We sell camera drones to two retail chains that reopen our price every spring. Their customers are first-time buyers who want aerial pictures on walks and holidays. These people carry the craft in a jacket or day bag, fly it outdoors in dry weather, and won't deal with registration. They need a folding GPS camera quadcopter that one person can unfold, fly and pack away without tools. It must hold its place in the air by itself, look from the horizon to straight down in flight, and notice obstacles on all four sides. A flat battery must be swapped in the field and charged from an ordinary USB-C phone charger.

We want 100,000 a year at 42 USD ex works, with one battery, and expect about 3 % off each year.

The maker is a contract manufacturer of toys and small electronics. It has its own moulding presses, tool room, board assembly and packing lines. Established suppliers cover die casting, springs, machining, stamping, motors, cells, rubber, printing, plating and sheet goods.

| Need | Target or limit |
|---|---|
| Take-off mass | under 250 g (registration limit) |
| Hover in still air | 21 min |
| Folded size, propellers not counted | 175 × 120 × 115 mm |
| Picture | 1920 × 1080, tilting 90° in flight |
| Obstacle sensing | front, rear and both sides, from 1.5 m |
| Force at an arm's end to fold it | 2 N at most |
| Thumb force to release the battery | 8 N at most |
| Battery enclosure | flame class V-0 |
| Fall, motors off | 0.5 m on to a hard floor, still flies |
| Charging port | USB-C receptacle, 8.94 × 3.26 mm |

---

**Grams against minutes**

Two targets pull against each other: under 250 g, and 21 minutes in the air. I start there, because they fix the rotor and the battery.

At 240 g each of four rotors carries 0.24 × 9.81 / 4 = 0.59 N. With a 149 mm propeller the ideal hover power is about 2.2 W a rotor, 8.7 W in all. Small propellers and motors turn about a third of the electrical power into that, so I count 27 W, plus 4 W for video, radio and sensors: 31 W. A 100 mm propeller would make a smaller craft, but ideal power rises as the diameter falls. It would need about 44 W and land after a quarter of an hour. So 149 mm it is.

Two lithium polymer cells of 1.6 Ah hold 2 × 3.7 × 1.6 = 11.8 Wh. At 31 W, with 8 % left in reserve, that is 0.35 h, or 21 minutes. Cells of 2.2 Ah would add about 21 g and put the craft at 261 g. The battery can't grow.

**Arms that pass each other**

The rotor centres must lie 180 mm apart from front to rear to leave 31 mm between the discs. That puts each motor 97 mm from its hinge, and the cup's edge at 108 mm. The hinges on one side are only 74.5 mm apart, so arms folding at one level would collide. I put the front pair low and the rear pair 31.5 mm higher. Folded, the front propellers pass about 4 mm under the rear arms.

The two levels also give me the body: three shells, with seams at 33.5 and 65 mm above the ground. The front arms lie in pockets of the bottom shell, closed by the middle one. The rear arms lie in the middle shell, closed by the top. Every arm drops on to its post from above, and a screw up the hollow post ties the shells together at the hinge. The middle shell's deck separates the battery tunnel from the main board.

Carbon-fibre arms would be stiffer, but they need separate motor mounts and lead covers. At 42 USD I mould arm, motor cup and cable duct as one channel in PC-ABS, closed by an ABS cover. Full thrust is about 1.28 N a rotor, and gives less than 4 MPa in the beam, whose walls grow from 1 mm to 2 at the root. The fall, not flight, asks for the tougher plastic. Front left and rear right share one arm and the other two its mirror image, so two arm moulds serve.

**Holding an arm open**

A friction hinge has no definite open position and wears loose. I use a face cam: an acetal ring, keyed to the post and sprung down, rides over lobes in the arm's root. Its ramps still bear at the stops, so they push the arm home. The spring gives 19 N, the ramps rise at 32° at 4.4 mm radius, and friction takes about 11°. Onto the stop that makes 19 × 4.4 × tan 21° = 32 N mm, against 16 N mm of motor reaction. Folding shortens the spring to 23 N and takes 23 × 4.4 × tan 43° = 94 N mm; friction under the root adds some 30. At the motor that is 1.3 N. Friction of the ring's keys in the post comes on top, so they are greased. The keys sit 2.6 mm out and press on the post with 94 / 2.6 = 36 N. At the same 11° that holds back 7 N, or 0.3 of the spring's 23. The ramps must push that much harder, which loads the keys again in the same proportion, so 1.3 N becomes 1.3 / (1 − 0.3) = 1.9.

Ramps of 40° would press the arm on to its stop with 46 N mm, but take 2.7 N to fold. The flatter ones have less to spare on the way home: the keys leave 28 of the 32 N mm, and friction under the root takes about 22 of those.

The same spring keeps the root down. Full thrust tips it with 0.125 N m and the spring resists with about 0.14. That margin is thin, so spring force is an inspection point.

**Rotors**

Direct-drive outrunners save a gearbox. At 1,700 rpm/V, 7.4 V gives 12,600 rpm unloaded; 9,500 under load leaves 1.8 V for resistance. The motor makes 5.6 mN m per ampere, so the peak of 16 mN m takes 2.9 A. That allows 0.6 Ω in winding, driver and leads, which the motor's maker has yet to confirm. The plug's 3 A rating is for thicker AWG 22 wire. The peak comes only in bursts, but how hot the contacts get on AWG 26 must be measured before the plug is settled. The rated 11 mN m covers hover, which I put at 7. Two 2 × 5 × 2.5 mm ball bearings carry the shaft.

Each blade pivots on a 2.8 mm shoulder screw, so spin straightens it and a knock folds it. A 1 g blade with its centre 36 mm out pulls about 36 N at top speed, under 4 MPa on the bearing face. The blades are PA6, which also bears the thread locker on these screws. The motor screws pass through PC-ABS, which liquid locker would crack, so they have a dry nylon patch.

**What the craft sees**

A three-axis gimbal gives steadier pictures but costs too much and weighs more. I tilt the camera on one axis between two cheeks, with a 1.7 g servo inside the housing. Even if 10 g sat 5 mm off the axis, it would need 0.5 mN m; the servo is rated at 6. The housing clears the wall behind it by 0.7 mm. The front propellers stay out of the picture for about 48° either side of straight ahead.

Obstacle sensors in the flanks would look through the rotors. One round turret on the roof puts all four infrared beams about 91 mm above the ground, 11 mm over the rear blades, and needs one board. Black silicone tunnels keep each emitter's light off the receivers.

The GPS module lies under the roof, ahead of the turret. A downward optical-flow camera holds position near the ground.

**Battery, boards and leads**

The pack slides in from the tail, 35 mm wide and 83 long, and meets a four-blade plug. Two 10 A contacts per pole cover the 13 A peak. The blades run minus, plus, plus, minus, so that the loops' fields cancel at the compass. Two ribs on the lid pass a matching notch in the tail, which refuses an upside-down pack. They also carry the latch: a tongue 23 mm long that frees its barb at about 5 to 6 N on its end. The case and its lid are V-0 PC-ABS, welded shut, and each 7 mm cell has room to swell by a tenth.

The main board, 40 × 87 × 1 mm, lies on six posts over the deck. The video module sits in the belly, with a 0.2 mm aluminium spreader over open air slots; dry-weather use allows those. Foam covers the barometer against draught.

Motor leads are AWG 26 and run through the arm, tied behind a bulkhead that takes a pull. They leave beside the post in a slack loop. Low-current plugs differ in their number of ways, so the turret's 3.3 V lead can't go on the video module's 5 V. The radio's and the video module's antennas hang in the rear feet.

**How it is made and put together**

At 100,000 a year all the plastic is injection moulded. Shell walls are 1.05 to 1.2 mm, roof and belly 0.95, to save grams. Most moulds pull straight. Among the others, the middle shell has side slides for its front hinge cheeks, and the turret drum has one for its window. The spreader is stamped, the springs coiled with ground ends, the blade screws cold headed. Motors, cells, servo, camera and radio modules are bought. One thread-forming screw, 1.7 × 5, serves all 34 places in the plastic.

The bottom shell takes flow camera, lamp and video module, then the front arms with cams and springs. The middle shell comes with the camera already on and is screwed from below. Main board and rear arms follow, then the top shell with GPS and turret. Eye trim, blades and pack go on last. For service, four screws from below free the top shell, and the eye trim lifts off with it.

**Against the brief**

- Mass: to be tested. My figure is 240 g, but leads, glue and tape could bring it to 249 g. The first complete craft is weighed before the tools are released.
- Hover: missed at 249 g, to be tested at 240 g. The sum above gives 21 min at 240 g, with nothing over; at 249 g hover takes about 32.5 W and the time falls to 20 min. So the complete craft must weigh 240 g at most, and up to 9 g must come out of the modelled shells and arms before their moulds are made, which may cost strength in the fall. Where their walls can be thinner is still to be worked out, and the model doesn't have it yet.
- Folded size: met, about 158 × 108 × 104 mm over eye trim, motor cups and turret, against 175 × 120 × 115.
- Picture and tilt: met, 1920 × 1080 and 90°. Without rubber mounts, vibration in the picture is to be judged in flight.
- Obstacle sensing: all four sides are covered. I expect 2 m where 1.5 is asked; to be tested on dark surfaces and in full sun.
- Folding force: to be tested. The sum above gives 1.9 N with the friction of the cam's keys, so a little more friction than I count would take it past 2 N. The same test must show that the arm still runs home to its stop, before the moulds for arms and cam are made.
- Battery release: to be tested. I estimate 5 to 6 N at the tongue's end, but about 8 N where the thumb presses close to the tail. That leaves nothing under the limit, so the tongue must become thinner before the lid's mould is made; the model doesn't show this yet.
- V-0 enclosure: to be tested. Case and lid are V-0 PC-ABS, but the grade must hold that class at their 0.9 mm walls.
- Fall: to be tested, with shells and arms at their final weight. Arm roots and front legs are where I expect damage. Their strength against the fall's 0.24 × 9.81 × 0.5 = 1.2 J is still to be worked out, and they must be reinforced where it falls short.
- USB-C: met, the receptacle in the pack is 8.94 × 3.26 mm. The charger behind it has yet to be tried on ordinary phone chargers.
- Holding its place: GPS and flow camera are there for it; how well they do it must be shown in flight.
- No tools: met, arms, blades and pack all move by hand.
- Price: not costed. The parts list must be priced against 42 USD, and 3 % less each year, before tools are ordered. Moulded arms, the single tilt axis, two arm moulds for four arms and one common screw serve it.

design.py (build123d, millimetres) builds the pieces and their assembly, and ends with product, the parts list, where each made piece names the folder of its shop programs. Its other words: bodies: what moves as one, the first standing still; joins: how the copies of a body hold; joints: a tree, each at 0 in the pose drawn; stops: copies that meet at the end of a range; followers: pushed along until they touch; springs: their two ends; cables: drawn only; order: each copy with the way it comes from, and how far; show: about six seconds of the product at work; limbs: a latch, tab or flap that bends as part of its piece; yearly: how many are made in a year; spec: the ratings, loads, sizes and flows of such a product; drives: what moves each axis; tools: tool points with their payload; balances: it walks, flies, swims or balances. Part 1 of 3:

FILE: design.py
"""Folding GPS camera quadcopter. The nose points to -y; the craft's left side is +x."""

import math
from functools import cache

from build123d import *


# ---------------------------------------------------------------- sizes: mouldings and screws
WALL = 1.05  # body shells, camera
PANEL = 0.95  # roof, deck and belly between the hinges
THIN = 1.0  # arms, turret
RIB = 1.0
DRAFT, SLIGHT = 1.0, 0.6
SCREW_D, SCREW_L = 1.7, 5.0  # thread-forming screw
PILOT_D, CLEAR_D, HEAD_ROOM_D, BOSS_D = 1.35, 2.0, 3.8, 3.8
SPIGOT = 1.0  # a boss enters the socket of the next shell by this much
WEB = 1.1  # under a screw's head
PIP_D, PIP_H, PIP_PITCH = 1.3, 0.3, 2.2  # one pip on blades A and under the motors that take them, two for B

# ---------------------------------------------------------------- body
BELLY, LOW_SEAM, HIGH_SEAM, ROOF = 24.0, 33.5, 65.0, 75.0
WAIST, TAIL, FRONT, NOSE = 26.5, 49.0, -66.5, -82.0
BAY = -63.3  # the wall behind the camera, which swings past it
HULL = [(13.6, BAY, 0.5), (14.1, FRONT, 0.6), (WAIST, FRONT, 3), (WAIST, 10, 20), (21.7, TAIL, 1.5)]
KEEL = [(14.3, BAY + 0.9, 0.5), (14.7, FRONT + 1.5, 0.6), (21.6, FRONT + 1.5, 2), (21.6, 10, 20), (20.9, TAIL - 0.7, 1.5)]
SKIRT, RIM = 1.05, 1.2  # the middle shell's wall at its lower and upper edge
HULL_LEAN = 0.33  # the flank's draft from seam to seam
BACK_SECTION = [(WAIST + 0.05, 62, 0), (WAIST, HIGH_SEAM + 0.6, 0.8), (16.3, ROOF + 0.3, 0)]
BACK_SIDE = [(NOSE - 0.1, 62, 0), (TAIL + 0.1, 62, 0), (TAIL - 0.05, 66.2, 1), (39.5, 74.2, 1.5), (15, ROOF, 400), (-56, ROOF, 150), (NOSE + 0.3, 71.7, 1.4)]
NOSE_SLOT = (9.5, 2.4, 0.4, 68.0)  # wide, high, deep, at height
LIP_Y, LIP_H = (-24, 4), 1.5

# eye pods: y, inner and outer edge at the seam, then knee, crest and shoulder above it and chine, keel and inner knee below
POD_ROWS = [
    (-89.2, 10.8, 33.8, (11.3, 72.8), (25.5, 75.8), (33.2, 73.6), (33.2, 60.2), (24.0, 60.0), (11.3, 62.0)),
    (-77.0, 5.6, 33.8, (7.4, 73.2), (24.0, 77.5), (32.6, 74.0), (33.0, 59.8), (23.5, 57.8), (7.0, 61.0)),
    (-65.0, 5.0, 33.3, (7.8, 73.2), (22.8, 78.0), (31.6, 74.0), (32.3, 59.6), (23.0, 56.3), (6.5, 60.5)),
    (-53.0, 7.0, 32.4, (11.0, 73.0), (21.2, 77.6), (30.8, 73.8), (31.0, 59.6), (22.5, 56.0), (8.5, 60.5)),
    (-38.0, 10.0, 29.0, (14.0, 71.0), (19.5, 74.0), (26.4, 71.0), (27.8, 60.0), (22.0, 57.0), (11.5, 61.0)),
]
POD_RADII = (4.6, 6, 5, 4.2, 8, 2.6)
POD_MID, POD_TOE = 22.6, 17  # the pod ends in a plane that is turned outward
FACET_AT, FACET_FACING = (25.5, -53, 72.4), (0.6, 0.33, 0.71)  # carries the flank lens
FLANK_LENS_D = 10.0
BEZEL_DEPTH, BEZEL_RIDGE, BEZEL_SLOPE = 5.7, -1.8, 14
EYE_Z, EYE_D, EYE_AT, PANE_AT = 67.7, 9.4, 6.5, -4.7  # lens and pane, along their facets from the ridge
PANE = [(-3.1, -2.5, 1.6), (3.1, -3.6, 1), (3.1, 3.9, 1.4), (-3.1, 2.7, 1.8)]
SEAT = 0.4  # depth of the seats for lenses and panes

SHOULDER = [(14, -2, 0.5), (33.3, 17, 3), (35.7, 31, 4), (34.2, 38.2, 3), (14, 42.3, 0.5)]
SHOULDER_TOP = [(14, -1.7, 0.5), (33.1, 17.1, 3), (35.4, 30.6, 4), (34.4, 35.8, 3), (14, 40, 0.5)]
SHOULDER_Z, SHOULDER_SLOPE = 76.5, 9  # the top plane, at the centre line
VENT = [(19.2, 11.4, 1.5), (27.2, 15.8, 1.5), (30.2, 31.6, 2), (19.2, 35.6, 1.5)]
GRILLE_RIM = [(max(x, 19.6), y, r) for x, y, r in VENT]  # room for the gate's stub on the inner side
VENT_DEEP, GRILLE_T, LOUVRE_Y, LOUVRE_PITCH = 2.2, 1.2, 17.2, 4.8
VENT_FIN, VENT_FIN_AT, VENT_FIN_H = (1.5, 3.4), (21.6, 32.4), 3.0
FRONT_CHEEK = [(19, -66, 0.5), (32.3, -65.5, 4), (34.3, -59, 8), (35.5, -43, 8), (30, -36, 6), (19, -29, 0.5)]
CHEEK_CROWN = [(37, 0.1), (39.3, 1.4), (40.6, 4.2)]  # height and inset
BUTTRESS = [(19, -65.2, 0.5), (29.2, -64.4, 2), (30.2, -43.5, 4), (19, -30, 0.5)]
BUTTRESS_ROWS = [(35, 0), (43.5, 0.7), (52.5, 4.4)]
CHEEK_H = 3.0
FRONT_FOOT = ([(20.8, -65.1, 1), (29.2, -65.1, 2), (29.2, -56.4, 2), (20.8, -56.4, 1)], [(21.6, -63, 1), (26.2, -63, 1.4), (26.2, -57.2, 1.4), (21.6, -57.2, 1)])
REAR_FOOT = ([(10.5, 36, 1), (20.6, 30, 1.5), (18.4, 53.6, 1.5), (10.5, 53.6, 1)], [(11.2, 47, 1), (15.6, 47, 1.4), (15.2, 53, 1.4), (11.2, 53, 1)])
POD_SCREW, BELLY_SCREW = (27.5, -73), (21.6, 14)

# ---------------------------------------------------------------- arms, in the frame of the hinge: x along the arm, z = 0 on top of the root
HINGE_X, FRONT_HINGE_Y, REAR_HINGE_Y = 27.0, -46.0, 28.5
FRONT_SWEEP, REAR_SWEEP = 20.5, 32.5
FRONT_FOLD, REAR_FOLD = 114.0, 119.0  # until the arm lies on the body, which takes a hand's squeeze
ROOT_R, ROOT_H, HINGE_PLAY = 7.8, 8.1, 0.2
POST_D, POST_PLAY, HUB_D = 6.2, 0.2, 9.2
POCKET_H = ROOT_H + 2 * HINGE_PLAY
DECK = HIGH_SEAM - POCKET_H
CEILING = DECK - PANEL  # of the battery's tunnel
BEAM_Y, BEAM_W, ARM_DEPTH = 6.0, 9.6, 12.2
HEEL = [(-3, 6.9, 0), (1, 1.7, 0), (12.5, 1.7, 0.6), (12.5, 11, 0.6), (4.5, 11, 3)]
CUP_X, CUP_Y, CUP_D, CUP_RIM, MOTOR_SEAT = 96.7, 10.8, 21.0, 0.7, -2.8
BEAM_ROWS = [(6, 0, 0), (81, 0, 0), (85, 0.6, 0.2), (88, 2.4, 0.7), (94, 5.5, 0.8)]  # x, flare toward the cup, rise of the back
COVER_SCREWS, COVER_RIBS = (41, 75), (57, 66)
FRONT_RAMP, REAR_RAMP = (21.5, 28.5), (16.5, 22.5)
LEG_X, LEG_Y, STUB_H = 95.0, 8.6, 5.2
# The detent: an acetal face cam, keyed on the post and sprung down, whose two lobes ride over two like lobes in the root's well.
CAM_D, CAM_T, CAM_RIM, WELL_D, WELL_FLOOR = 11.4, 1.0, 1.8, 11.8, -4.0  # the rim stiffens the cam and centres the spring
LOBE_H, RAMP, RAMP_LEFT, CAM_ANGLE = 1.1, 23.0, 6.1, -90  # a ramp's degrees, and those that are left at the stop
CAM_FLAT = 5.3  # keeps the gate's stub off the well's wall
LOBE_TOP = REAR_FOLD / 2 - RAMP + RAMP_LEFT
CAM_LIFT = LOBE_H * (1 - RAMP_LEFT / RAMP)
CAM_Z = WELL_FLOOR + 2 * LOBE_H - CAM_LIFT  # the underside of its ring
KEY_W, KEY_H, POST_SOCKET = 1.9, 2.0, 3.1  # its keys run in the slotted crown of the post
# The spring's 19 N hold the root on its thrust face against 0.14 N m; full thrust tips it with 0.125.
SPRING_D, SPRING_WIRE, SPRING_COILS, SPRING_FREE, SPRING_SEAT = 8.2, 0.8, 2, 8.7, 3.4  # its ends are closed and ground
SPRING_L = SPRING_SEAT - CAM_Z - CAM_T
ROOT_CHANNEL, TAPER = 5.6, (20, 62)  # the beam's side walls thicken toward the root
WEB_TO_BEAM = [(1.9, 0.9, 0), (6.9, 0.9, 0), (7.3, 2.05, 0), (7.3, 3.05, 0), (1.9, 3.05, 0)]
HEEL_RIBS, HEEL_RIB_T, BULKHEAD_X, BULKHEAD_T = (4.2, 7.7, 11.2), 2.0, 29.9, 1.3  # the ribs lead the stop's force to the hub
WIRE_SLOT, HEEL_SLOT_TOP, BULKHEAD_SLOT_TOP = 2.8, -5.3, -4.0
WIRE_EXIT, WIRE_EXIT_TOP = (185, 245), WELL_FLOOR - THIN  # wide enough to stay open past the arm's stop
BUNDLE, BUNDLE_Z, TIE_W, TIE_T = (1.8, 2.9), -5.7, 1.8, 0.8  # the leads in their cable tie
LAMP_BOARD, LAMP_Z, LAMP_X, LAMP_LEADS = (6.0, 8.0, 0.8), -8.0, 5.4, (-1.7, 1.4)
LAMP_ARC = 60

# ---------------------------------------------------------------- motors (z = 0 on the seat) and blades (z = 0 on the bell)
BELL_D, BELL_Z, BELL_TOP, BELL_PLATE = 18.5, 3.8, 11.4, 2.5
BASE_D, BASE_H, TUBE_D, TUBE_H = 17.0, 2.2, 6.2, 8.3
STATOR_D, STATOR_Z, STATOR_H, SLOTS, POLES = 15.0, 4.4, 3.0, 9, 12
BEARING_D, BEARING_H = 5.0, 2.5
MOTOR_PCD, MOTOR_SCREW_ANGLES, LEAD_ANGLE, LEAD_R = 11.0, (30, 150, 270), 210, 7.0
MOTOR_FLOOR, MOTOR_GRIP, MOTOR_PILOT_H, LEAD_SLOT = 1.2, 1.5, 1.2, (11.0, 4.3)  # the slot passes the motor's plug
MOTOR_WASHER, BASE_NOTCH_R, BASE_NOTCH_D = (4.0, 0.3), 7.4, 4.2
THREAD_RELIEF = 0.5
PIVOT_R, BLADE_ROOT_D, BLADE_ROOT_H = 5.6, 6.6, 4.8
BLADE_HEAD_D, BLADE_HEAD_H, SHOULDER_D, SHOULDER_L, BLADE_THREAD = 4.8, 1.1, 2.8, 4.1, 2.5
BLADE_PLAY = 0.2  # round the screw's shoulder and under its head
# blade: distance from the pivot, y and z of the leading edge, y and z of the trailing edge, thickness, camber
BLADE_ROWS = [
    (1.8, 2.2, 2.9, -2.3, 1.9, 2.8, 0.0),
    (6.5, 4.6, 4.3, -4.7, 1.1, 1.8, 0.3),
    (13, 7.3, 5.7, -7.7, 0.6, 1.2, 0.7),
    (22, 8.3, 6.0, -9.6, 0.5, 1.0, 0.9),
    (32, 8.2, 5.5, -10.2, 0.8, 0.9, 0.9),
    (44, 7.6, 4.9, -9.4, 1.5, 0.85, 0.8),
    (56, 6.4, 4.5, -7.4, 2.3, 0.8, 0.6),
    (65, 5.1, 4.2, -5.2, 2.9, 0.75, 0.4),
    (69, 3.9, 4.1, -3.4, 3.2, 0.75, 0.25),
]
BLADE_SWING = (-128, 129)  # until it meets the other blade's root
BLADE_EDGE = 0.7
BLADE_PIP_X, BLADE_PIP_Z = 6.5, 3.9

# ---------------------------------------------------------------- camera, in the frame of its tilt axis
TILT_Y, TILT_Z = -79.8, 38.2
CAMERA_W, CAMERA_TOP, CAMERA_BOTTOM, CAMERA_CORNER = 26.4, 12.5, -15.8, 5.5
CAMERA_FACE, CAMERA_BEVEL, CAMERA_BACK = 13.5, 3.0, 10.5
HOOD_MOUTH, HOOD_THROAT, HOOD_Z, GLASS_AT = (15.4, 19.4), (10.6, 12.6), -4.2, 8.8
THROAT_ARCH, MOUTH_ARCH = 1.2, 0.3
FINS, FIN_PITCH, FIN_W, FIN_H = 5, 2.65, 1.3, 1.5
CAMERA_SCREWS = [(4.6, 6.6), (-4.6, 6.6)]
JOURNAL_D, JOURNAL_X, JOURNAL_PLAY = 6.0, 11.4, 0.2
CHEEK_D, CHEEK_IN, CHEEK_OUT = 20.6, 13.5, 23.2
LUG_X, LUG_W, LUG_TOP, LUG_T, LUG_END = 18.0, 4.6, 6.0, 1.5, 20.0  # each cheek's lug goes up a notch in the front wall
LUG_SCREW_Y, CHEEK_CABLE = 17.3, (16.6, 0.4)  # x and z of the cables
NECK_Z = (-4.6, 7.6)
SERVO = (-4.0, 10.4, 6.2, -10.2, 3.3)  # x from and to, thickness, z from and to
SPLINE_D, SPLINE_FLAT, SPLINE_L = 3.0, 1.1, 4.0
GLASS, SENSOR_BOARD, SENSOR_W, SENSOR_AT = (12.0, 14.0, 0.5), (15.0, 11.0, 0.6), 8.5, 3.6

# ---------------------------------------------------------------- turret, z = 0 on the roof
TURRET_Y, TURRET_D, TURRET_H = -17.0, 36.4, 22.0
TURRET_FOOT, TURRET_FOOT_R, TURRET_FOOT_H, DRUM_Z = 25.0, 6.0, 5.5, 9.0
CAP_RISE, NUB_D, NUB_H = 4.0, 5.6, 3.2
TURRET_PANE, TURRET_PANE_Z, TURRET_FLAT = (13.4, 9.0), 15.6, 16.6
TURRET_EAR = (11.0, 1.0, 1.2)  # long, proud of the foot, above the roof
TURRET_POSTS, TURRET_BOARD_Z, TURRET_BOARD_D, TURRET_BOARD_T = [(6.0, -5.6), (-6.0, 5.6)], 14.2, 32.6, 0.8
TURRET_CABLE, TURRET_PADS, TURRET_WIRES = (4.5, 4.5), (6.0, 4.2), 1.7
# Each emitter lies at the back of a black tunnel, whose floor keeps its beam above the roof and the pods.
EMITTER_R, LIGHT_TUNNEL, BAFFLE_WALL, BAFFLE_SQUEEZE = 5.0, (3.6, 2.6), 0.8, 0.15
TURRET_SPIGOT, TURRET_HOLE = 9.0, 6.8  # the hole passes the cable's plug

# ---------------------------------------------------------------- battery and electronics
PACK_W, PACK_FRONT, PACK_REAR, PACK_WALL, PACK_PLAY = 35.0, -27.0, 56.0, 0.9, 0.35
PACK_BOTTOM, PACK_TOP = LOW_SEAM + 0.05, CEILING - PACK_PLAY
CELL, CELL_Y, CELL_TAPE, CELL_SWELL = (32.0, 62.0, 7.0), 22.8, 0.15, 0.1  # the cells may grow by a tenth
LID_Z = PACK_BOTTOM + PACK_WALL + 2 * (CELL[2] * (1 + CELL_SWELL) + CELL_TAPE)
LID_TOP, LID_RIB_X, LID_LIP, WELD_RIDGE, WELD_BEAD = LID_Z + PACK_WALL, 8.0, 1.2, 0.3, 0.33
LATCH_ROOT, LATCH_W, LATCH_T, LATCH_TIP_T, LATCH_BARB, LATCH_PLAY, LATCH_SWING = 32.0, 12.4, 1.9, 1.4, 1.25, 0.45, 4.8
SOCKET, SOCKET_Z, SOCKET_Y = (14.0, 6.0, 7.0), 45.8, PACK_FRONT + PACK_WALL + 0.2
USB_C, USB_PLAY = (8.94, 3.26, 6.5), 0.2  # USB-C receptacle; its mouth is flush with the lid
GUIDE_END, RAIL_X, RAIL_Y, RAIL_L, PACK_STOP_X = 48.5, 14.8, 10.0, 36.0, 9.6
BOARD_Z, BOARD_T = 60.0, 1.0
BOARD = [(20, -42, 2), (20, 15, 1.5), (15.5, 19, 1.5), (15.5, 45, 2)]
BOARD_SCREWS = [(s * x, y) for x, y in ((16.5, -38.5), (17, -11.6), (12, 41.5)) for s in (1, -1)]
BAROMETER, FOAM_PAD = (-10.5, -6), (7, 7, 4)  # open-cell foam keeps draught and light off the barometer's port
PLUG_Y, PLUG_PINS = PACK_FRONT - 2.7, (-4.5, -1.5, 1.5, 4.5)
PLUG_POLES = ("GND", "VBAT", "VBAT", "GND")  # in pack and craft alike: the same from either side, and the two loops' fields cancel at the compass
GPS_Y, GPS_Z, GPS_BOARD, GPS_SCREWS, GPS_PATCH = -61.0, 67.0, (23, 16, 0.8), [(9.6, 5), (-9.6, 5)], 15.0
VIDEO_Y, VIDEO_Z, VIDEO_BOARD, VIDEO_SCREWS = 19.0, 29.4, (26, 36, 0.8), [(10.6, 14.5), (-10.6, -9)]
VIDEO_SHIELD, VIDEO_AERIAL = (17, 20, 2.2), (4, 15)
VIDEO_SOCKETS = {"lamp": (-10.4, 4), "camera": (-4.4, 7), "flow": (2.4, 5.4), "serial": (9, 6)}  # along the front edge: x and width
SPREADER, SPREADER_HOLE = (27.6, 50, 0.2), 4.4
HOOK_X, HOOKS_Y, HOOK, HOOK_UNDER = 9.6, (-23, -9), (5.6, 2.4), 28.0  # they keep the leads under the pack
FLOW_Y, BELLY_LAMP_Y = -12.0, -26.0
BUTTON, BUTTON_Z, BUTTON_STROKE, BUTTON_PLAY = (9.0, 4.6), 62.5, 0.3, 0.4


# ================================================================ outlines and lofts
def both(half):
    """The whole of a symmetric outline, from its +x half."""
    return [*half, *((-x, y, r) for x, y, r in reversed(half))]


def oblong(w, h, r, x=0.0, y=0.0):
    return [(x - w / 2, y - h / 2, r), (x + w / 2, y - h / 2, r), (x + w / 2, y + h / 2, r), (x - w / 2, y + h / 2, r)]


def outline(corners, inset=0.0):
    """A closed wire through anticlockwise corners (x, y, radius), moved inward by inset."""
    points, count = [Vector(x, y) for x, y, _ in corners], len(corners)
    ways = [(points[(k + 1) % count] - points[k]).normalized() for k in range(count)]
    turns = [math.atan2(ways[k - 1].cross(ways[k]).Z, ways[k - 1].dot(ways[k])) for k in range(count)]
    inward = [Vector(-w.Y, w.X) for w in ways]
    points = [p + (inward[k - 1] + inward[k]) * (inset / (1 + math.cos(turns[k]))) for k, p in enumerate(points)]
    reach = [max(r - math.copysign(1, t) * inset, 0.3) * math.tan(abs(t) / 2) if r else 0 for (_, _, r), t in zip(corners, turns)]
    room = [min(1, 0.97 * (points[(k + 1) % count] - points[k]).length / (reach[k] + reach[(k + 1) % count] + 1e-9)) for k in range(count)]
    reach = [t * min(room[k - 1], room[k]) for k, t in enumerate(reach)]
    edges = []
    for k, p in enumerate(points):
        if reach[k]:
            edges.append(Edge.make_tangent_arc(p - ways[k - 1] * reach[k], ways[k - 1], p + ways[k] * reach[k]))
        edges.append(Edge.make_line(p + ways[k] * reach[k], points[(k + 1) % count] - ways[k] * reach[(k + 1) % count]))
    return Wire(edges)


def stack(levels, on=Plane.XY, ruled=True):
    """A solid through levels (height above the plane or a plane, corners, inset)."""
    return Solid.make_loft([(z if isinstance(z, Plane) else on.offset(z)) * outline(corners, inset) for z, corners, inset in levels], ruled)


def prism(corners, z0, z1, draft=0.0, inset=0.0, on=Plane.XY):
    """From z0 to z1, narrowing by the draft."""
    if not draft:
        return Solid.extrude(Face(on.offset(z0) * outline(corners, inset)), on.z_dir * (z1 - z0))
    return stack([(z0, corners, inset), (z1, corners, inset + abs(z1 - z0) * math.tan(math.radians(draft)))], on)


def peg(x, y, z0, z1, d, draft=0.0, on=Plane.XY):
    """Round, d across at z0, narrowing toward z1 by the draft."""
    base = Plane(on.from_local_coords((x, y, z0)), x_dir=on.x_dir, z_dir=on.z_dir * math.copysign(1, z1 - z0))
    high = abs(z1 - z0)
    return Solid.make_cone(d / 2, d / 2 - high * math.tan(math.radians(draft)), high, base) if draft else Solid.make_cylinder(d / 2, high, base)


def block(x0, x1, y0, y1, z0, z1):
    return Solid.make_box(x1 - x0, y1 - y0, z1 - z0, Plane(origin=(x0, y0, z0)))


def turned(points, x=0.0, y=0.0):
    """A solid of revolution about an upright axis, from its (radius, z) section."""
    return Solid.revolve(Face(Wire.make_polygon([(x + r, y, z) for r, z in points])), 360, Axis((x, y, 0), (0, 0, 1)))


def beyond(plane):
    """All that lies in front of a plane."""
    return prism(oblong(400, 400, 0), 0, 200, on=plane)


def pair(*shapes):
    """The shapes and their mirror images on the other side."""
    return [*shapes, *(s.mirror(Plane.YZ) for s in shapes)]


def polar(r, angle):
    return r * math.cos(math.radians(angle)), r * math.sin(math.radians(angle))


def level(z):
    return Plane.XY.offset(z)


# ================================================================ the body's skin; inset gives the room inside
ACROSS = Plane.XZ  # x, z; its normal points forward
POD_END = Plane((POD_MID, POD_ROWS[0][0], 0), x_dir=(*polar(1, POD_TOE), 0), z_dir=(*polar(1, POD_TOE - 90), 0))
FACET = Plane(FACET_AT, z_dir=FACET_FACING)
SHOULDER_PLANE = Plane((0, 0, SHOULDER_Z), x_dir=(math.cos(math.radians(SHOULDER_SLOPE)), 0, -math.sin(math.radians(SHOULDER_SLOPE))), z_dir=(math.sin(math.radians(SHOULDER_SLOPE)), 0, math.cos(math.radians(SHOULDER_SLOPE))))


def pod_section(row, side):
    """The upper (1) or lower (-1) half of a pod's section, carried on past the seam; 0 gives the whole."""
    inner, outer = row[1:3]
    knee, crest, shoulder, chine, keel, tuck = [(*p, r) for p, r in zip(row[3:], POD_RADII)]
    past = lambda x, p: (x + (x - p[0]) * 2.5 / abs(p[1] - HIGH_SEAM), HIGH_SEAM - 2.5 * side, 0)
    if side > 0:
        return [past(inner, knee), past(outer, shoulder), shoulder, crest, knee]
    if side < 0:
        return [past(outer, chine), past(inner, tuck), tuck, keel, chine]
    return [(outer, HIGH_SEAM, 0), shoulder, crest, knee, (inner, HIGH_SEAM, 0), tuck, keel, chine]


def on_pod_end(corners):
    return [(x - POD_MID, z, r) for x, z, r in corners]


@cache
def pod(side, inset=0.0):
    first, *rest = POD_ROWS
    form = stack([(POD_END, on_pod_end(pod_section(first, side)), inset), *((-row[0], pod_section(row, side), inset) for row in rest)], ACROSS, ruled=False)
    nx, ny, nz = FACET_FACING
    seam_point = Vector(FACET_AT) + Vector(nz / nx, 0, -1) * (FACET_AT[2] - HIGH_SEAM)
    back = FACET if side > 0 else Plane(seam_point, z_dir=(nx, ny, -0.12))
    return form.cut(beyond(back.offset(-inset * (1 + SEAT / WALL if side > 0 else 1)))).solid()


@cache
def back(inset=0.0):
    section = prism(both(BACK_SECTION), -60, 90, inset=inset, on=ACROSS)
    side = prism(BACK_SIDE, -40, 40, inset=min(inset, PANEL), on=Plane.YZ)
    plan = prism(both([(23, NOSE - 3, 0), (WAIST + 0.6, -60, 0), (WAIST + 0.6, 5.1, 0), (HULL[-1][0] - 0.25, TAIL + 2, 0)]), HIGH_SEAM - 1, ROOF + 2, DRAFT, inset - 0.02)
    return (section & side & plan).solid()


def shoulder(inset=0.0):
    top = [(x / math.cos(math.radians(SHOULDER_SLOPE)), y, r) for x, y, r in SHOULDER_TOP]
    return stack([(HIGH_SEAM - 1, SHOULDER, inset), (HIGH_SEAM + 0.6, SHOULDER, inset + 0.04), (SHOULDER_PLANE.offset(-0.8 - 0.6 * inset), top, inset), (SHOULDER_PLANE.offset(-inset), top, 0.8 + 0.6 * inset)])


def top_form(inset=0.0):
    return [back(inset), *pair(pod(1, inset), shoulder(inset))]


def nose_tray(inset=0.0):
    return prism([(NOSE, HIGH_SEAM + 2, 0), (NOSE, HIGH_SEAM - 0.6, 0.5), (NOSE + 7, 61.3, 3), (BAY + 4, 60.8, 0), (BAY + 4, HIGH_SEAM + 2, 0)], -14, 14, inset=inset, on=Plane.YZ)


def front_cheek(inset=0.0):
    crown = stack([(LOW_SEAM - (inset > 0), FRONT_CHEEK, inset), *((z - inset * drop, FRONT_CHEEK, i + inset * (1 - 0.3 * k)) for k, ((z, i), drop) in enumerate(zip(CHEEK_CROWN, (0.2, 0.8, 1))))])
    return [crown, stack([(z - inset, BUTTRESS, i + inset) for z, i in BUTTRESS_ROWS])]


def keel(inset=0.0):
    return stack([(BELLY + min(inset, PANEL), both(KEEL), 0.95 * inset), (LOW_SEAM, both(HULL), HULL_LEAN + 1.1 * inset)])


def foot(shape, top, inset=0.0):
    root, tip = shape
    if not inset:
        return stack([(0, tip, 0.6), (0.8, tip, 0), (top, root, 0)])
    rows = lambda f: [tuple(a + (b - a) * f for a, b in zip(p, q)) for p, q in zip(tip, root)]
    return stack([(0.8 + 0.12 * (top - 0.8), rows(0.12), 1.05 * inset), (top, root, 1.15 * inset), *([(BELLY + WALL + 0.5, root, 1.15 * inset - 0.06)] if top < BELLY else [])])


# ================================================================ hinges
def hinge_frame(front):
    """The left hinge of that pair, with the arm open; z = 0 on top of the root."""
    if front:
        return Pos(HINGE_X, FRONT_HINGE_Y, LOW_SEAM - HINGE_PLAY) * Rot(0, 0, -FRONT_SWEEP)
    return Pos(HINGE_X, REAR_HINGE_Y, HIGH_SEAM - HINGE_PLAY) * Rot(0, 0, REAR_SWEEP)


def at_hinge(front, *shapes):
    """Shapes drawn beside arm A, brought to both hinges of a pair."""
    return pair(*((s.mirror(Plane.XZ) if front else s).moved(hinge_frame(front)) for s in shapes))


def hinge_pocket(front, grow=0.0):
    """What the root sweeps. Its two straight walls are the arm's stops."""
    fold, floor, top = FRONT_FOLD if front else REAR_FOLD, -ROOT_H - HINGE_PLAY - grow, HINGE_PLAY + 1
    folded = lambda x, y: (*tuple(Vector(x, y).rotate(Axis.Z, -fold))[:2], 0)
    inner, outer = BEAM_Y - BEAM_W / 2 - 0.02, HEEL[3][1] + 0.02
    sector = [(HEEL[0][0], HEEL[0][1] + 0.03, 0), (0, 0, 0), folded(5, inner), folded(22, inner), (*polar(28, -45), 0), (24, outer, 0), (HEEL[4][0] - 0.02, outer, 0)]
    return at_hinge(front, prism(sector, floor, top, -SLIGHT, -grow), peg(0, 0, floor, top, 2 * (ROOT_R + 0.4 + grow), -SLIGHT))


def hinge_post(front):
    """The post, and the raised face round it on which the root turns."""
    floor = -ROOT_H - HINGE_PLAY - 0.5
    return at_hinge(front, peg(0, 0, floor, HINGE_PLAY, POST_D, SLIGHT), peg(0, 0, floor, -ROOT_H, 2 * ROOT_R))


def post_slots(front):
    """The keyways for the detent's cam, and a lead-in round the post's top."""
    slot = prism(oblong(POST_D + 1, KEY_W + 0.1, 0), HINGE_PLAY - POST_SOCKET, HINGE_PLAY + 1, -SLIGHT).rotate(Axis.Z, CAM_ANGLE)
    r = POST_D / 2
    return at_hinge(front, slot, turned([(r + 0.1, -0.4), (r + 0.1, 0.4), (r - 0.45, 0.4)]))


def lobes(angle):
    """Two lobes on z = 0, about that angle and opposite it, with helical ramps."""
    foot = LOBE_TOP / 2 + 1.2 * RAMP
    rows = [(-foot, -0.2 * LOBE_H), (-LOBE_TOP / 2, LOBE_H), (LOBE_TOP / 2, LOBE_H), (foot, -0.2 * LOBE_H)]
    section = lambda a, z: Wire.make_polygon([(*polar(r, a), h) for r, h in ((2, -0.6), (8, -0.6), (8, z), (2, z))])
    return [Solid.make_loft([section(angle + turn + a, z) for a, z in rows], True) for turn in (0, 180)]


def spring_ribs(x, y, seam, top, *ribs):
    """Ribs (angle, length) round a hinge's boss: they seat the detent's spring, and keep the root in its pocket."""
    room = peg(x, y, seam - HINGE_PLAY + SPRING_SEAT, seam - 1, SPRING_D + 0.5, -8)
    return [prism(oblong(reach - 1.5, RIB, 0.3, reach / 2 + 0.75), seam, top, -SLIGHT).rotate(Axis.Z, angle).translate((x, y)).cut(room) for angle, reach in ribs]


def screw_socket(x, y, seam, bottom, deep=SPIGOT):
    """Counterbore, hole and the socket that locates the upper shell's boss."""
    return [peg(x, y, seam - deep - WEB, bottom, HEAD_ROOM_D - 0.2, -SLIGHT), peg(x, y, seam - deep - 2, seam, CLEAR_D), peg(x, y, seam - deep, seam + 1, BOSS_D + 0.25, -SLIGHT)]


def hanging_boss(x, y, seam, top, deep=SPIGOT):
    return peg(x, y, seam - deep, top, BOSS_D, -SLIGHT)


def pilot(x, y, z, deep=4.8, on=Plane.XY):
    """The pilot hole of a thread-forming screw, with its lead-in; deep is negative downward."""
    way = math.copysign(1, deep)
    return [peg(x, y, z, z + deep, PILOT_D + 0.05, SLIGHT, on), peg(x, y, z - 0.1 * way, z + 0.3 * way, CLEAR_D, 40, on)]


# ================================================================ shells
def vent_recess():
    return prism(VENT, 0.2, -VENT_DEEP, 12, -0.04, SHOULDER_PLANE)


def vent_slots(z0, z1):
    return [prism(oblong(w, 1.6, 0.6, 21.3 + w / 2, LOUVRE_Y + (k + 0.5) * LOUVRE_PITCH), z0, z1) for k, w in ((0, 4.9), (1, 3.1), (2, 2.7))]


def flank_seat():
    return peg(0, 0, 0.2, -SEAT, FLANK_LENS_D + 0.5, 48, FACET)


def nose_slot():
    wide, high, deep, z = NOSE_SLOT
    return prism(oblong(wide, high, 1, 0, z), -NOSE + 0.5, -NOSE - 0.2 - deep, 5, on=ACROSS)


GPS_HOLES = [(x, GPS_Y + y) for x, y in GPS_SCREWS]
TURRET_HOLES = [(x, TURRET_Y + y) for x, y in TURRET_POSTS]


@cache
def make_top_shell():
    with BuildPart() as shell:
        add(top_form())
        add(top_form(WALL), mode=Mode.SUBTRACT)
        split(bisect_by=level(HIGH_SEAM))
        # floors of the nose slot and the vent recesses
        add(prism(oblong(NOSE_SLOT[0] + 2, 2, 0.5, 0, NOSE + WALL - 0.3), HIGH_SEAM, 71.2, -DRAFT).cut(block(-9, 9, NOSE - 2, NOSE + 0.7, 60, 80)))
        add(pair(prism(VENT, -0.6, -VENT_DEEP - WALL, 12, -WALL, SHOULDER_PLANE)))
        # screw bosses and lips
        add(pair(hanging_boss(HINGE_X, REAR_HINGE_Y, HIGH_SEAM, 70, POST_SOCKET), hanging_boss(*POD_SCREW, HIGH_SEAM, 76.5) & pod(1, WALL / 2), hanging_boss(*POD_SCREW, HIGH_SEAM, HIGH_SEAM)))
        add([peg(x, y, GPS_Z + GPS_BOARD[2], ROOF - 0.75, BOSS_D - 0.4, -DRAFT) for x, y in GPS_HOLES])
        inner = WAIST - RIM - 0.15
        lip = [(inner - 0.05 - RIB, HIGH_SEAM - LIP_H, 0), (inner - 0.05, HIGH_SEAM - LIP_H, 0), (inner, HIGH_SEAM, 0), (WAIST - 0.6, HIGH_SEAM, 0), (inner - 0.15 - RIB, HIGH_SEAM + 2.6, 0)]
        add(pair(prism(lip, -LIP_Y[1], -LIP_Y[0], on=ACROSS)))
        ribs = spring_ribs(HINGE_X, REAR_HINGE_Y, HIGH_SEAM, 72, (-75, 8.1), (15, 8.1), (105, 7.5), (205, 7.5))
        add(pair(*(rib & shoulder(WALL / 2) for rib in ribs)))
        add(pair(vent_recess(), *vent_slots(68, 73), flank_seat()), mode=Mode.SUBTRACT)
        add(nose_slot(), mode=Mode.SUBTRACT)
        add(pair(*pilot(HINGE_X, REAR_HINGE_Y, HIGH_SEAM - POST_SOCKET, 6), *pilot(*POD_SCREW, HIGH_SEAM - SPIGOT, 7)), mode=Mode.SUBTRACT)
        add([s for x, y in GPS_HOLES for s in pilot(x, y, GPS_Z + GPS_BOARD[2], 4.7)], mode=Mode.SUBTRACT)
        # the turret's screws and its cable
        add([peg(x, y, ROOF - 2, ROOF + 1, CLEAR_D) for x, y in TURRET_HOLES], mode=Mode.SUBTRACT)
        add(peg(TURRET_CABLE[0], TURRET_Y + TURRET_CABLE[1], ROOF - 2, ROOF + 1, TURRET_SPIGOT + 0.25), mode=Mode.SUBTRACT)
    return shell.part


def hull(inset=0.0):
    return stack([(LOW_SEAM, both(HULL), HULL_LEAN + inset), (HIGH_SEAM, both(HULL), inset)])


def rear_cheek():
    return prism(SHOULDER, HIGH_SEAM, DECK - CHEEK_H, SLIGHT)


def upper_room(inset=WALL):
    floor = DECK + inset - WALL
    return [prism(both(HULL), HIGH_SEAM, floor, SLIGHT, inset + RIM - WALL), nose_tray(inset), *pair(pod(-1, inset), prism(SHOULDER, HIGH_SEAM, floor, SLIGHT, inset))]


def tunnel(inset=SKIRT):
    """The front wall, which carries the camera, is thicker than the flanks."""
    plan = [(x, y + (RIM - SKIRT) * (y < 0), r) for x, y, r in HULL]
    return [prism(both(plan), LOW_SEAM, CEILING, SLIGHT, HULL_LEAN + inset), *pair(*front_cheek(inset + 0.05))]


def cheek_notches():
    """In the front wall, open to the rim: each camera cheek's lug and the cables go in from below."""
    return pair(prism(oblong(LUG_W + 0.15, 4, 0, LUG_X, FRONT + 0.5), TILT_Z + LUG_TOP, LOW_SEAM - 1, -SLIGHT))


LUG_SCREW = (LUG_X, TILT_Y + LUG_SCREW_Y)
AERIAL_WINDOW_X = 22.0
DECK_WINDOWS = [
    oblong(15.4, 11.4, 0.5, 0, PLUG_Y + 3.25),
    oblong(LATCH_W + 1, 16, 0.4, 0, TAIL - RIM - 8.15),
    oblong(43, 17, 2, 0, -50.5),
    oblong(26, 12, 2, 0, -41),
    *(oblong(13.6, 22, 2, 0, y) for y in (-7.5, 17.5)),
    *(oblong(7.4, high, 2, s * 13.4, y) for s in (1, -1) for y, high in ((-20.2, 11.6), (-0.5, 16), (19, 19))),
    *(oblong(4.4, high, 1.5, s * AERIAL_WINDOW_X, y) for s in (1, -1) for y, high in ((-25, 20), (-1, 18))),
]


@cache
def make_middle_shell():
    with BuildPart() as shell:
        add([hull(), nose_tray(), *pair(pod(-1), rear_cheek(), *front_cheek())])
        split(bisect_by=level(HIGH_SEAM), keep=Keep.BOTTOM)
        add(upper_room(), mode=Mode.SUBTRACT)
        add(tunnel(), mode=Mode.SUBTRACT)
        add(pair(prism(SHOULDER, DECK - CHEEK_H, DECK - WALL, DRAFT, WALL + 0.15).cut(hull(-0.1))), mode=Mode.SUBTRACT)
        stop = prism([(-0.5, 7.5, 0), (5.5, 10.5, 0), (4.2, 13, 0), (-1.7, 9.8, 0)], HINGE_PLAY, -ROOT_H - HINGE_PLAY - 0.5, -SLIGHT)  # backs the open arm's heel
        add(pair(stop.moved(hinge_frame(False)) & prism(SHOULDER, CEILING, HIGH_SEAM, inset=WALL / 2)))
        add(pair(prism(oblong(6, RIB + 0.3, 0.3), HIGH_SEAM - 1, DECK - 0.3, -SLIGHT).rotate(Axis.Z, -29).translate((19.1, 37.6))))  # its gusset
        add(hinge_pocket(False), mode=Mode.SUBTRACT)
        # the battery's mouth, guides and stops
        # the mouth is high only where the lid's ribs pass, and so refuses a pack that is upside down
        mouth = PACK_W / 2 + PACK_PLAY
        add(pair(prism([(mouth, PACK_FRONT + 2, 0), (mouth + RIM, PACK_FRONT + 2, 0), (mouth + RIM, TAIL - 0.5, 0), (mouth, TAIL - 0.5, 0)], GUIDE_END, CEILING + 0.3, -SLIGHT)))
        add(prism(oblong(2 * mouth + 0.3, 8, 0, 0, TAIL), LOW_SEAM - 1, LID_TOP + PACK_PLAY + 0.1, SLIGHT), mode=Mode.SUBTRACT)
        add(prism(oblong(2 * (LID_RIB_X + RIB + 0.1), 8, 0, 0, TAIL), LOW_SEAM - 1, CEILING, SLIGHT), mode=Mode.SUBTRACT)
        add(pair(prism(oblong(RIB + 0.15, 6.2, 0.3, PACK_STOP_X, PACK_FRONT - 3.05), CEILING + 0.3, GUIDE_END, SLIGHT)))
        add(prism(oblong(2 * PACK_STOP_X, RIB + 0.15, 0, 0, PLUG_Y - 3.05), CEILING + 0.3, GUIDE_END, SLIGHT))  # backs the plug against the pack's push
        # posts and bosses
        add(hinge_post(False))
        add(pair(prism(oblong(BOSS_D, 5.4, 1.7, LUG_SCREW[0], LUG_SCREW[1] - 0.8), TILT_Z + LUG_TOP, CEILING + 0.3, -SLIGHT)))
        add([peg(x, y, BOARD_Z, DECK - 0.3, BOSS_D, -DRAFT) for x, y in BOARD_SCREWS])
        add(pair(peg(*POD_SCREW, HIGH_SEAM, 57, POST_D - 0.2, -SLIGHT) & pod(-1, WALL / 2)))
        add(pair(hanging_boss(*BELLY_SCREW, LOW_SEAM, DECK - 0.5), prism(oblong(2.6, RIB + 0.4, 0.3, BELLY_SCREW[0] + 2.2, BELLY_SCREW[1]), DECK - 0.5, LOW_SEAM + 0.5, SLIGHT)))
        add(pair(prism(oblong(2, 2.6, 0, mouth + RIB + 0.5, BELLY_SCREW[1]), GUIDE_END, CEILING + 0.3, -SLIGHT)))
        crown, buttress = front_cheek(0.4)
        ribs = spring_ribs(HINGE_X, FRONT_HINGE_Y, LOW_SEAM, 51, (-55, 9.5), (55, 9.5))
        add(pair(hanging_boss(HINGE_X, FRONT_HINGE_Y, LOW_SEAM, LOW_SEAM + 3, POST_SOCKET)))
        add(pair(*(part & crown.fuse(buttress) for part in (hanging_boss(HINGE_X, FRONT_HINGE_Y, LOW_SEAM, 51.5, POST_SOCKET), *ribs))))
        add(pair(prism(oblong(3.2, RIB, 0.3, HINGE_X - 2.7, FRONT_HINGE_Y), LOW_SEAM - HINGE_PLAY + SPRING_SEAT, CEILING + 0.3, -SLIGHT)))
        add(pair(*screw_socket(HINGE_X, REAR_HINGE_Y, HIGH_SEAM, DECK - CHEEK_H - 1, POST_SOCKET), *screw_socket(*POD_SCREW, HIGH_SEAM, 56)), mode=Mode.SUBTRACT)
        add(pair(*pilot(HINGE_X, FRONT_HINGE_Y, LOW_SEAM - POST_SOCKET, 7), *pilot(*BELLY_SCREW, LOW_SEAM - SPIGOT, 7), peg(*BELLY_SCREW, DECK + 0.1, LOW_SEAM + 8, 2.1, SLIGHT)), mode=Mode.SUBTRACT)
        add(pair(*pilot(*LUG_SCREW, TILT_Z + LUG_TOP), peg(*LUG_SCREW, DECK + 0.1, TILT_Z + LUG_TOP + 5.8, 2.1, SLIGHT)), mode=Mode.SUBTRACT)
        add([s for x, y in BOARD_SCREWS for s in pilot(x, y, BOARD_Z, -4.8)], mode=Mode.SUBTRACT)
        add([*post_slots(False), *cheek_notches()], mode=Mode.SUBTRACT)
        add([prism(w, CEILING - 0.1, DECK + 2.5) for w in DECK_WINDOWS], mode=Mode.SUBTRACT)
        add(prism(oblong(BUTTON[0] + 0.3, 6, 0, 0, TAIL), BUTTON_Z - BUTTON[1] / 2 - 0.15, HIGH_SEAM + 1, -SLIGHT), mode=Mode.SUBTRACT)
    return shell.part


def lower_cheek(inset=0.0):
    return prism(FRONT_CHEEK, LOW_SEAM, BELLY + inset if inset else BELLY + WALL - CHEEK_H, DRAFT, inset)


def rear_heel(inset=0.0):
    """Carries the rear foot up behind the tail, under the battery's end."""
    return prism(REAR_FOOT[0], BELLY, LOW_SEAM, -SLIGHT, inset)


def belly_slots():
    return [oblong(2.4, 9.4, 1, x, y) for x in (-6, -2, 2, 6) for y in (-54, -43, 2, 13, 24, 35)]


def hook_windows():
    """Through the belly, under each of the leads' hooks."""
    return pair(*(prism(oblong(HOOK[0] - RIB, HOOK[1] + 0.1, 0, HOOK_X - RIB * 0.7, y), HOOK_UNDER, BELLY - 1, -3) for y in HOOKS_Y))


@cache
def make_bottom_shell():
    floor, skirt = BELLY + PANEL, BELLY + WALL - CHEEK_H
    with BuildPart() as shell:
        add([keel(), *pair(lower_cheek(), foot(FRONT_FOOT, skirt), foot(REAR_FOOT, BELLY), rear_heel())])
        add([keel(WALL), *pair(lower_cheek(WALL), rear_heel(WALL + 0.1))], mode=Mode.SUBTRACT)
        add(pair(foot(FRONT_FOOT, skirt, WALL), foot(REAR_FOOT, BELLY, WALL)), mode=Mode.SUBTRACT)
        add(pair(prism(FRONT_CHEEK, skirt, BELLY, DRAFT, WALL + 0.35) & block(0, 40, -55.2, 0, 0, 30)), mode=Mode.SUBTRACT)
        add(hinge_pocket(True), mode=Mode.SUBTRACT)
        # stiffening ribs between the belly's air slots
        add([prism(oblong(RIB + 0.1, 44, 0.4, x, 18), BELLY + 0.2, BELLY - 0.9, DRAFT) for x in (-8, -4, 0, 4, 8)])
        # posts, battery rails, lips and seats
        add(hinge_post(True))
        add(pair(peg(*BELLY_SCREW, LOW_SEAM, BELLY, POST_D - 0.2, -SLIGHT) & keel(WALL / 2)))
        lead_in = Plane((0, 18, LOW_SEAM), z_dir=(0, 0.35, 1))
        add(pair(prism(oblong(RIB + 0.3, RAIL_L, 0.3, RAIL_X, RAIL_Y), floor - 0.3, LOW_SEAM, SLIGHT).cut(beyond(lead_in))))
        add(pair(*(prism(oblong(*HOOK, 0.3, HOOK_X, y), HOOK_UNDER + RIB + 0.2, floor - 0.3, -SLIGHT) for y in HOOKS_Y)))
        inner = WAIST - HULL_LEAN - SKIRT - 0.15
        lip = [(inner - RIB - 0.3, LOW_SEAM - 4.2, 0), (inner + 0.6, LOW_SEAM, 0), (inner, LOW_SEAM, 0), (inner - 0.05, LOW_SEAM + LIP_H, 0), (inner - RIB - 0.2, LOW_SEAM + LIP_H, 0)]
        add(pair(prism(lip, -LIP_Y[1], -LIP_Y[0], on=ACROSS)))
        add([peg(x, VIDEO_Y + y, VIDEO_Z, floor - 0.3, BOSS_D, -DRAFT) for x, y in VIDEO_SCREWS])
        add(prism(oblong(10.9, 10.9, 1, 0, FLOW_Y), floor - 0.3, floor + 2.5, DRAFT))
        add(prism(oblong(8.2, 8.2, 0, 0, FLOW_Y), floor, floor + 3, -DRAFT), mode=Mode.SUBTRACT)
        add([prism(oblong(LAMP_BOARD[0], RIB + 0.3, 0.3, 0, BELLY_LAMP_Y + s * 4.1), floor - 0.3, floor + 2.4, DRAFT) for s in (1, -1)])
        add(pair(*screw_socket(HINGE_X, FRONT_HINGE_Y, LOW_SEAM, skirt - 1, POST_SOCKET), *screw_socket(*BELLY_SCREW, LOW_SEAM, skirt)), mode=Mode.SUBTRACT)
        add([s for x, y in VIDEO_SCREWS for s in pilot(x, VIDEO_Y + y, VIDEO_Z, -4.7)], mode=Mode.SUBTRACT)
        add([*post_slots(True), *hook_windows()], mode=Mode.SUBTRACT)
        add([*(prism(s, BELLY - 1, floor + 1) for s in belly_slots()), *(peg(0, y, BELLY - 1, floor + 1, 5.35) for y in (FLOW_Y, BELLY_LAMP_Y))], mode=Mode.SUBTRACT)
    return shell.part


# ================================================================ trim on the body
def bezel_facet(side):
    """The outer (1) or inner (-1) facet of the left bezel, in the frame of the pod's end."""
    a = math.radians(BEZEL_SLOPE * side)
    return Plane((BEZEL_RIDGE, EYE_Z, BEZEL_DEPTH), x_dir=(math.cos(a), 0, -math.sin(a)), z_dir=(math.sin(a), 0, math.cos(a)))


def bezel_form(inset=0.0):
    section = on_pod_end(pod_section(POD_ROWS[0], 0))
    form = stack([(0, section, inset), (3, section, inset + 0.8), (6.2, section, inset + 2.2)])
    return form.cut(*(beyond(bezel_facet(s).offset(-inset * 1.3)) for s in (1, -1))).solid()


@cache
def make_left_pod_bezel():
    section = on_pod_end(pod_section(POD_ROWS[0], 0))
    with BuildPart() as bezel:
        add(bezel_form())
        add(prism(section, 0.6, -1.2, 8, WALL + 0.15))  # spigot in the pod
        add(prism(section, 0, 2.5, 8, WALL - 0.4) & bezel_form(THIN / 2))
        add(prism(section, -1.5, 6, 2, WALL + 0.3 + RIB) & beyond(Plane.XY.offset(-2)).cut(*(beyond(bezel_facet(s).offset(-THIN - SEAT)) for s in (1, -1))), mode=Mode.SUBTRACT)
        add(peg(EYE_AT, 0, 0.2, -SEAT, EYE_D + 0.2, 17, bezel_facet(1)), mode=Mode.SUBTRACT)
        add(prism([(x + PANE_AT, y, r) for x, y, r in PANE], 0.2, -SEAT, 17, -0.1, bezel_facet(-1)), mode=Mode.SUBTRACT)
    return bezel.part


@cache
def make_right_pod_bezel():
    return mirror(make_left_pod_bezel(), Plane.YZ)


def lens(d, under, rim, crown):
    """A domed lens on z = 0 with a bevel under its rim and a raised ring round the dome."""
    r = d / 2
    with BuildPart() as part:
        with BuildSketch(Plane.XZ):
            with BuildLine():
                Polyline((0, crown), (0, 0), (r - under, 0), (r, SEAT), (r - 0.1, rim), (r - 0.7, rim), (r - 0.9, rim - 0.15))
                RadiusArc((r - 0.9, rim - 0.15), (0, crown), -((r - 0.9) ** 2 + (crown - rim + 0.15) ** 2) / (2 * (crown - rim + 0.15)))
            make_face()
        revolve(axis=Axis.Z)
    return part.part


@cache
def make_pod_lens():
    return lens(EYE_D, 0.13, 1.15, 1.6)


@cache
def make_flank_lens():
    return lens(FLANK_LENS_D, 0.45, 1.15, 1.5)


@cache
def make_left_pod_pane():
    with BuildPart() as pane:
        add(stack([(0, PANE, 0.13), (SEAT, PANE, 0), (THIN, PANE, 0.15)]))
    return pane.part


@cache
def make_right_pod_pane():
    return mirror(make_left_pod_pane(), Plane.YZ)

@cache
def make_left_vent_grille():
    with BuildPart() as grille:
        add(stack([(0, GRILLE_RIM, 0.55), (GRILLE_T, GRILLE_RIM, 0.35)]))
        for k in range(4):
            y = LOUVRE_Y + k * LOUVRE_PITCH
            add(prism([(y - 1.3, GRILLE_T - 0.2, 0), (y + 0.7, GRILLE_T - 0.2, 0), (y + 0.6, VENT_DEEP - 0.1, 0), (y - 0.4, VENT_DEEP - 0.1, 0)], 15, 35, on=Plane.YZ) & prism(GRILLE_RIM, 0, 3, inset=0.6))
        add(prism(oblong(*VENT_FIN, 0.5, *VENT_FIN_AT), GRILLE_T - 0.2, VENT_FIN_H, 4))
        add(vent_slots(-1, 3), mode=Mode.SUBTRACT)
    return grille.part


@cache
def make_right_vent_grille():
    return mirror(make_left_vent_grille(), Plane.YZ)


@cache
def make_power_button():
    with BuildPart() as button:
        add(prism(oblong(BUTTON[0] + 3, BUTTON[1], 0.5), 0, RIB))
        add(prism(oblong(*BUTTON, 0.8), 0, RIB + BUTTON_PLAY + RIM + 0.8, DRAFT))
        add([prism(oblong(2, BUTTON[1] - 2.2, 0.3, s * 2.2), -1, RIB + BUTTON_PLAY + RIM - 0.3, DRAFT) for s in (1, -1)], mode=Mode.SUBTRACT)
    return button.part


# ================================================================ arms
def beam_section(flare, rise, low):
    left, right = BEAM_Y - BEAM_W / 2, BEAM_Y + BEAM_W / 2 + flare
    if low:
        return [(left + 0.5, -ARM_DEPTH, 1.4), (right - 0.5, -ARM_DEPTH, 1.4), (right + 0.3, -ROOT_H + 2, 0), (left - 0.3, -ROOT_H + 2, 0)]
    return [(left - 0.04, -ROOT_H - 2, 0), (right + 0.04, -ROOT_H - 2, 0), (right - 0.1, -2.2 + rise, 1.4), (right - 3, -0.3 + rise, 5), (left + 3, -0.3 + rise, 5), (left + 0.1, -2.2 + rise, 1.4)]


def beam(inset=0.0):
    return stack([(x, beam_section(flare, rise, False), inset) for x, flare, rise in BEAM_ROWS], Plane.YZ)


def arm_room(inset=THIN):
    under_cup = MOTOR_SEAT - MOTOR_FLOOR * inset / THIN
    near, far = ROOT_CHANNEL / 2, BEAM_W / 2 - 0.7
    plan = [(-4, -near), (TAPER[0], -near), (TAPER[1], -far), (CUP_X, -far), (CUP_X, CUP_D), (TAPER[1], far), (TAPER[0], near), (-4, near)]
    taper = prism([(x, BEAM_Y + y, 0) for x, y in plan], -ROOT_H - 1, 2, SLIGHT, inset - THIN - 0.01)
    channel = beam(inset).cut(peg(CUP_X, CUP_Y, under_cup, 5, CUP_D - 2.3 + 2 * inset, -DRAFT))
    heel = prism(HEEL, -ROOT_H - 1, -inset - 0.6, DRAFT, inset + 0.25)
    return [channel & taper, heel & taper, peg(0, 0, -ROOT_H - 1, -inset, 2 * (ROOT_R - inset) + 0.04, DRAFT), peg(CUP_X, CUP_Y, -ROOT_H - 1, under_cup, CUP_D - 2 * inset + 0.07, 2)]


def around_cup(r, angle):
    x, y = polar(r, angle)
    return CUP_X + x, CUP_Y + y


def wire_exit():
    first, last = WIRE_EXIT
    return prism([(*polar(r, a), 0) for r, a in ((ROOT_R - 1.6, first), (ROOT_R + 2, first), (ROOT_R + 2, last), (ROOT_R - 1.6, last))], -ROOT_H - 1, WIRE_EXIT_TOP, 3, -0.05)


def wire_slot(first, last, top):
    r = WIRE_SLOT / 2
    section = [(BEAM_Y - r - 0.08, -ROOT_H - 1, 0), (BEAM_Y + r + 0.08, -ROOT_H - 1, 0), (BEAM_Y + r, top, 0.8), (BEAM_Y - r, top, 0.8)]
    return prism(section, first - 1.2, last + 1.2, on=Plane.YZ)


def cam_well():
    return peg(0, 0, WELL_FLOOR, 1, WELL_D, -SLIGHT)


@cache
def make_arm_a():
    with BuildPart() as arm:
        add([peg(0, 0, -ROOT_H, 0, 2 * ROOT_R, DRAFT), prism(HEEL, -ROOT_H, 0, DRAFT), beam(), peg(CUP_X, CUP_Y, -ROOT_H, CUP_RIM, CUP_D, 2)])
        split(bisect_by=level(-ROOT_H))
        add(arm_room(), mode=Mode.SUBTRACT)
        # heel ribs and bulkhead, with a round-topped slot for the leads
        add([prism(oblong(HEEL_RIB_T, BEAM_W - 2.2, 0, x, BEAM_Y), -ROOT_H, -0.5, -SLIGHT) for x in HEEL_RIBS])
        add(prism(oblong(BULKHEAD_T, BEAM_W - 1, 0, BULKHEAD_X, BEAM_Y), -ROOT_H, 0, -SLIGHT) & beam(THIN / 2))
        add([wire_slot(HEEL_RIBS[0], HEEL_RIBS[-1], HEEL_SLOT_TOP), wire_slot(BULKHEAD_X, BULKHEAD_X, BULKHEAD_SLOT_TOP)], mode=Mode.SUBTRACT)
        # hub with its web to the beam, the detent's well and cover bosses
        add([peg(0, 0, -ROOT_H, -0.5, HUB_D, -SLIGHT), prism(WEB_TO_BEAM, -ROOT_H, -0.8, -SLIGHT), peg(0, 0, WELL_FLOOR - THIN, -0.5, 2 * (ROOT_R - THIN) + 0.2, -SLIGHT)])
        add(cam_well().cut(*(lobe.translate((0, 0, WELL_FLOOR)) for lobe in lobes(CAM_ANGLE + REAR_FOLD / 2))), mode=Mode.SUBTRACT)
        add([peg(x, BEAM_Y, -ROOT_H, -1.2, BOSS_D - 0.3, -SLIGHT) for x in COVER_SCREWS])
        add([peg(0, 0, -ROOT_H, 0.1, POST_D + POST_PLAY, SLIGHT), peg(0, 0, -ROOT_H, -ROOT_H + 0.3, POST_D + 0.75, 45), wire_exit()], mode=Mode.SUBTRACT)
        add([s for x in COVER_SCREWS for s in pilot(x, BEAM_Y, -ROOT_H, 6)], mode=Mode.SUBTRACT)
        # motor seat
        add([peg(CUP_X, CUP_Y, MOTOR_SEAT, CUP_RIM + 1, BASE_D + 0.15, -SLIGHT), turned([(0, 0), (BASE_D / 2, 0), (CUP_D / 2 - 1.4, 0.6), (CUP_D / 2 - 1.3, 4), (0, 4)], CUP_X, CUP_Y).translate((0, 0, MOTOR_SEAT + MOTOR_PILOT_H))], mode=Mode.SUBTRACT)
        add(peg(*around_cup(BASE_NOTCH_R, LEAD_ANGLE + 120), MOTOR_SEAT - 0.2, MOTOR_SEAT + MOTOR_PILOT_H, BASE_NOTCH_D - 0.3, 8))
        screws = [around_cup(MOTOR_PCD / 2, a) for a in MOTOR_SCREW_ANGLES]
        add([peg(x, y, MOTOR_SEAT - MOTOR_GRIP, MOTOR_SEAT - 0.5, MOTOR_WASHER[0] + 0.3, -10) for x, y in screws])
        add([peg(x, y, MOTOR_SEAT + 0.1, MOTOR_SEAT - MOTOR_GRIP - 0.1, d) for x, y, d in ((CUP_X, CUP_Y, 5.4), *((x, y, 1.9) for x, y in screws))], mode=Mode.SUBTRACT)
        add(prism(oblong(*LEAD_SLOT, 0.8, 2.7), MOTOR_SEAT + 0.1, MOTOR_SEAT - MOTOR_GRIP - 0.1).rotate(Axis.Z, LEAD_ANGLE).translate((CUP_X, CUP_Y)), mode=Mode.SUBTRACT)
    return arm.part


@cache
def make_arm_b():
    return mirror(make_arm_a(), Plane.XZ)


def cover_form(ramp, inset=0.0):
    tray = stack([(x, beam_section(flare, 0, True), inset) for x, flare, _ in BEAM_ROWS], Plane.YZ)
    slope = Plane((ramp[0], 0, -ROOT_H), z_dir=(ROOT_H - ARM_DEPTH, 0, ramp[0] - ramp[1]))
    r, bottom = CUP_D / 2 - inset, -ARM_DEPTH + inset
    bowl = turned([(0, bottom), (r - 0.9, bottom), (r - 0.4, bottom + 0.3), (r - 0.15, bottom + 0.9), (r, -ROOT_H), (r, -ROOT_H + 1), (0, -ROOT_H + 1)], CUP_X, CUP_Y)
    return [tray.cut(beyond(slope.offset(-inset))), bowl]


def lamp_window(play=0.0):
    wedge = [(CUP_X, CUP_Y, 0), (*around_cup(16, -LAMP_ARC / 2), 0), (*around_cup(16, LAMP_ARC / 2), 0)]
    return prism(wedge, -ARM_DEPTH + THIN, -ROOT_H + 1, inset=play)


def leg_levels(front):
    drop = LOW_SEAM - HINGE_PLAY if front else ARM_DEPTH + STUB_H
    root, tip = ((8.4, 7, 2.4), (5.8, 4.6, 1.8)) if front else ((4.6, 4.4, 2), (4, 3.8, 1.7))
    return -drop, oblong(*root, LEG_X, LEG_Y), oblong(*tip, LEG_X, LEG_Y)


def pips(count, x, y, z, way):
    """A row of pips along y, on a face at z that looks up (1) or down (-1)."""
    return [peg(x, y + (k - (count - 1) / 2) * PIP_PITCH, z - 0.7 * way, z + PIP_H * way, PIP_D + 0.3, 10) for k in range(count)]
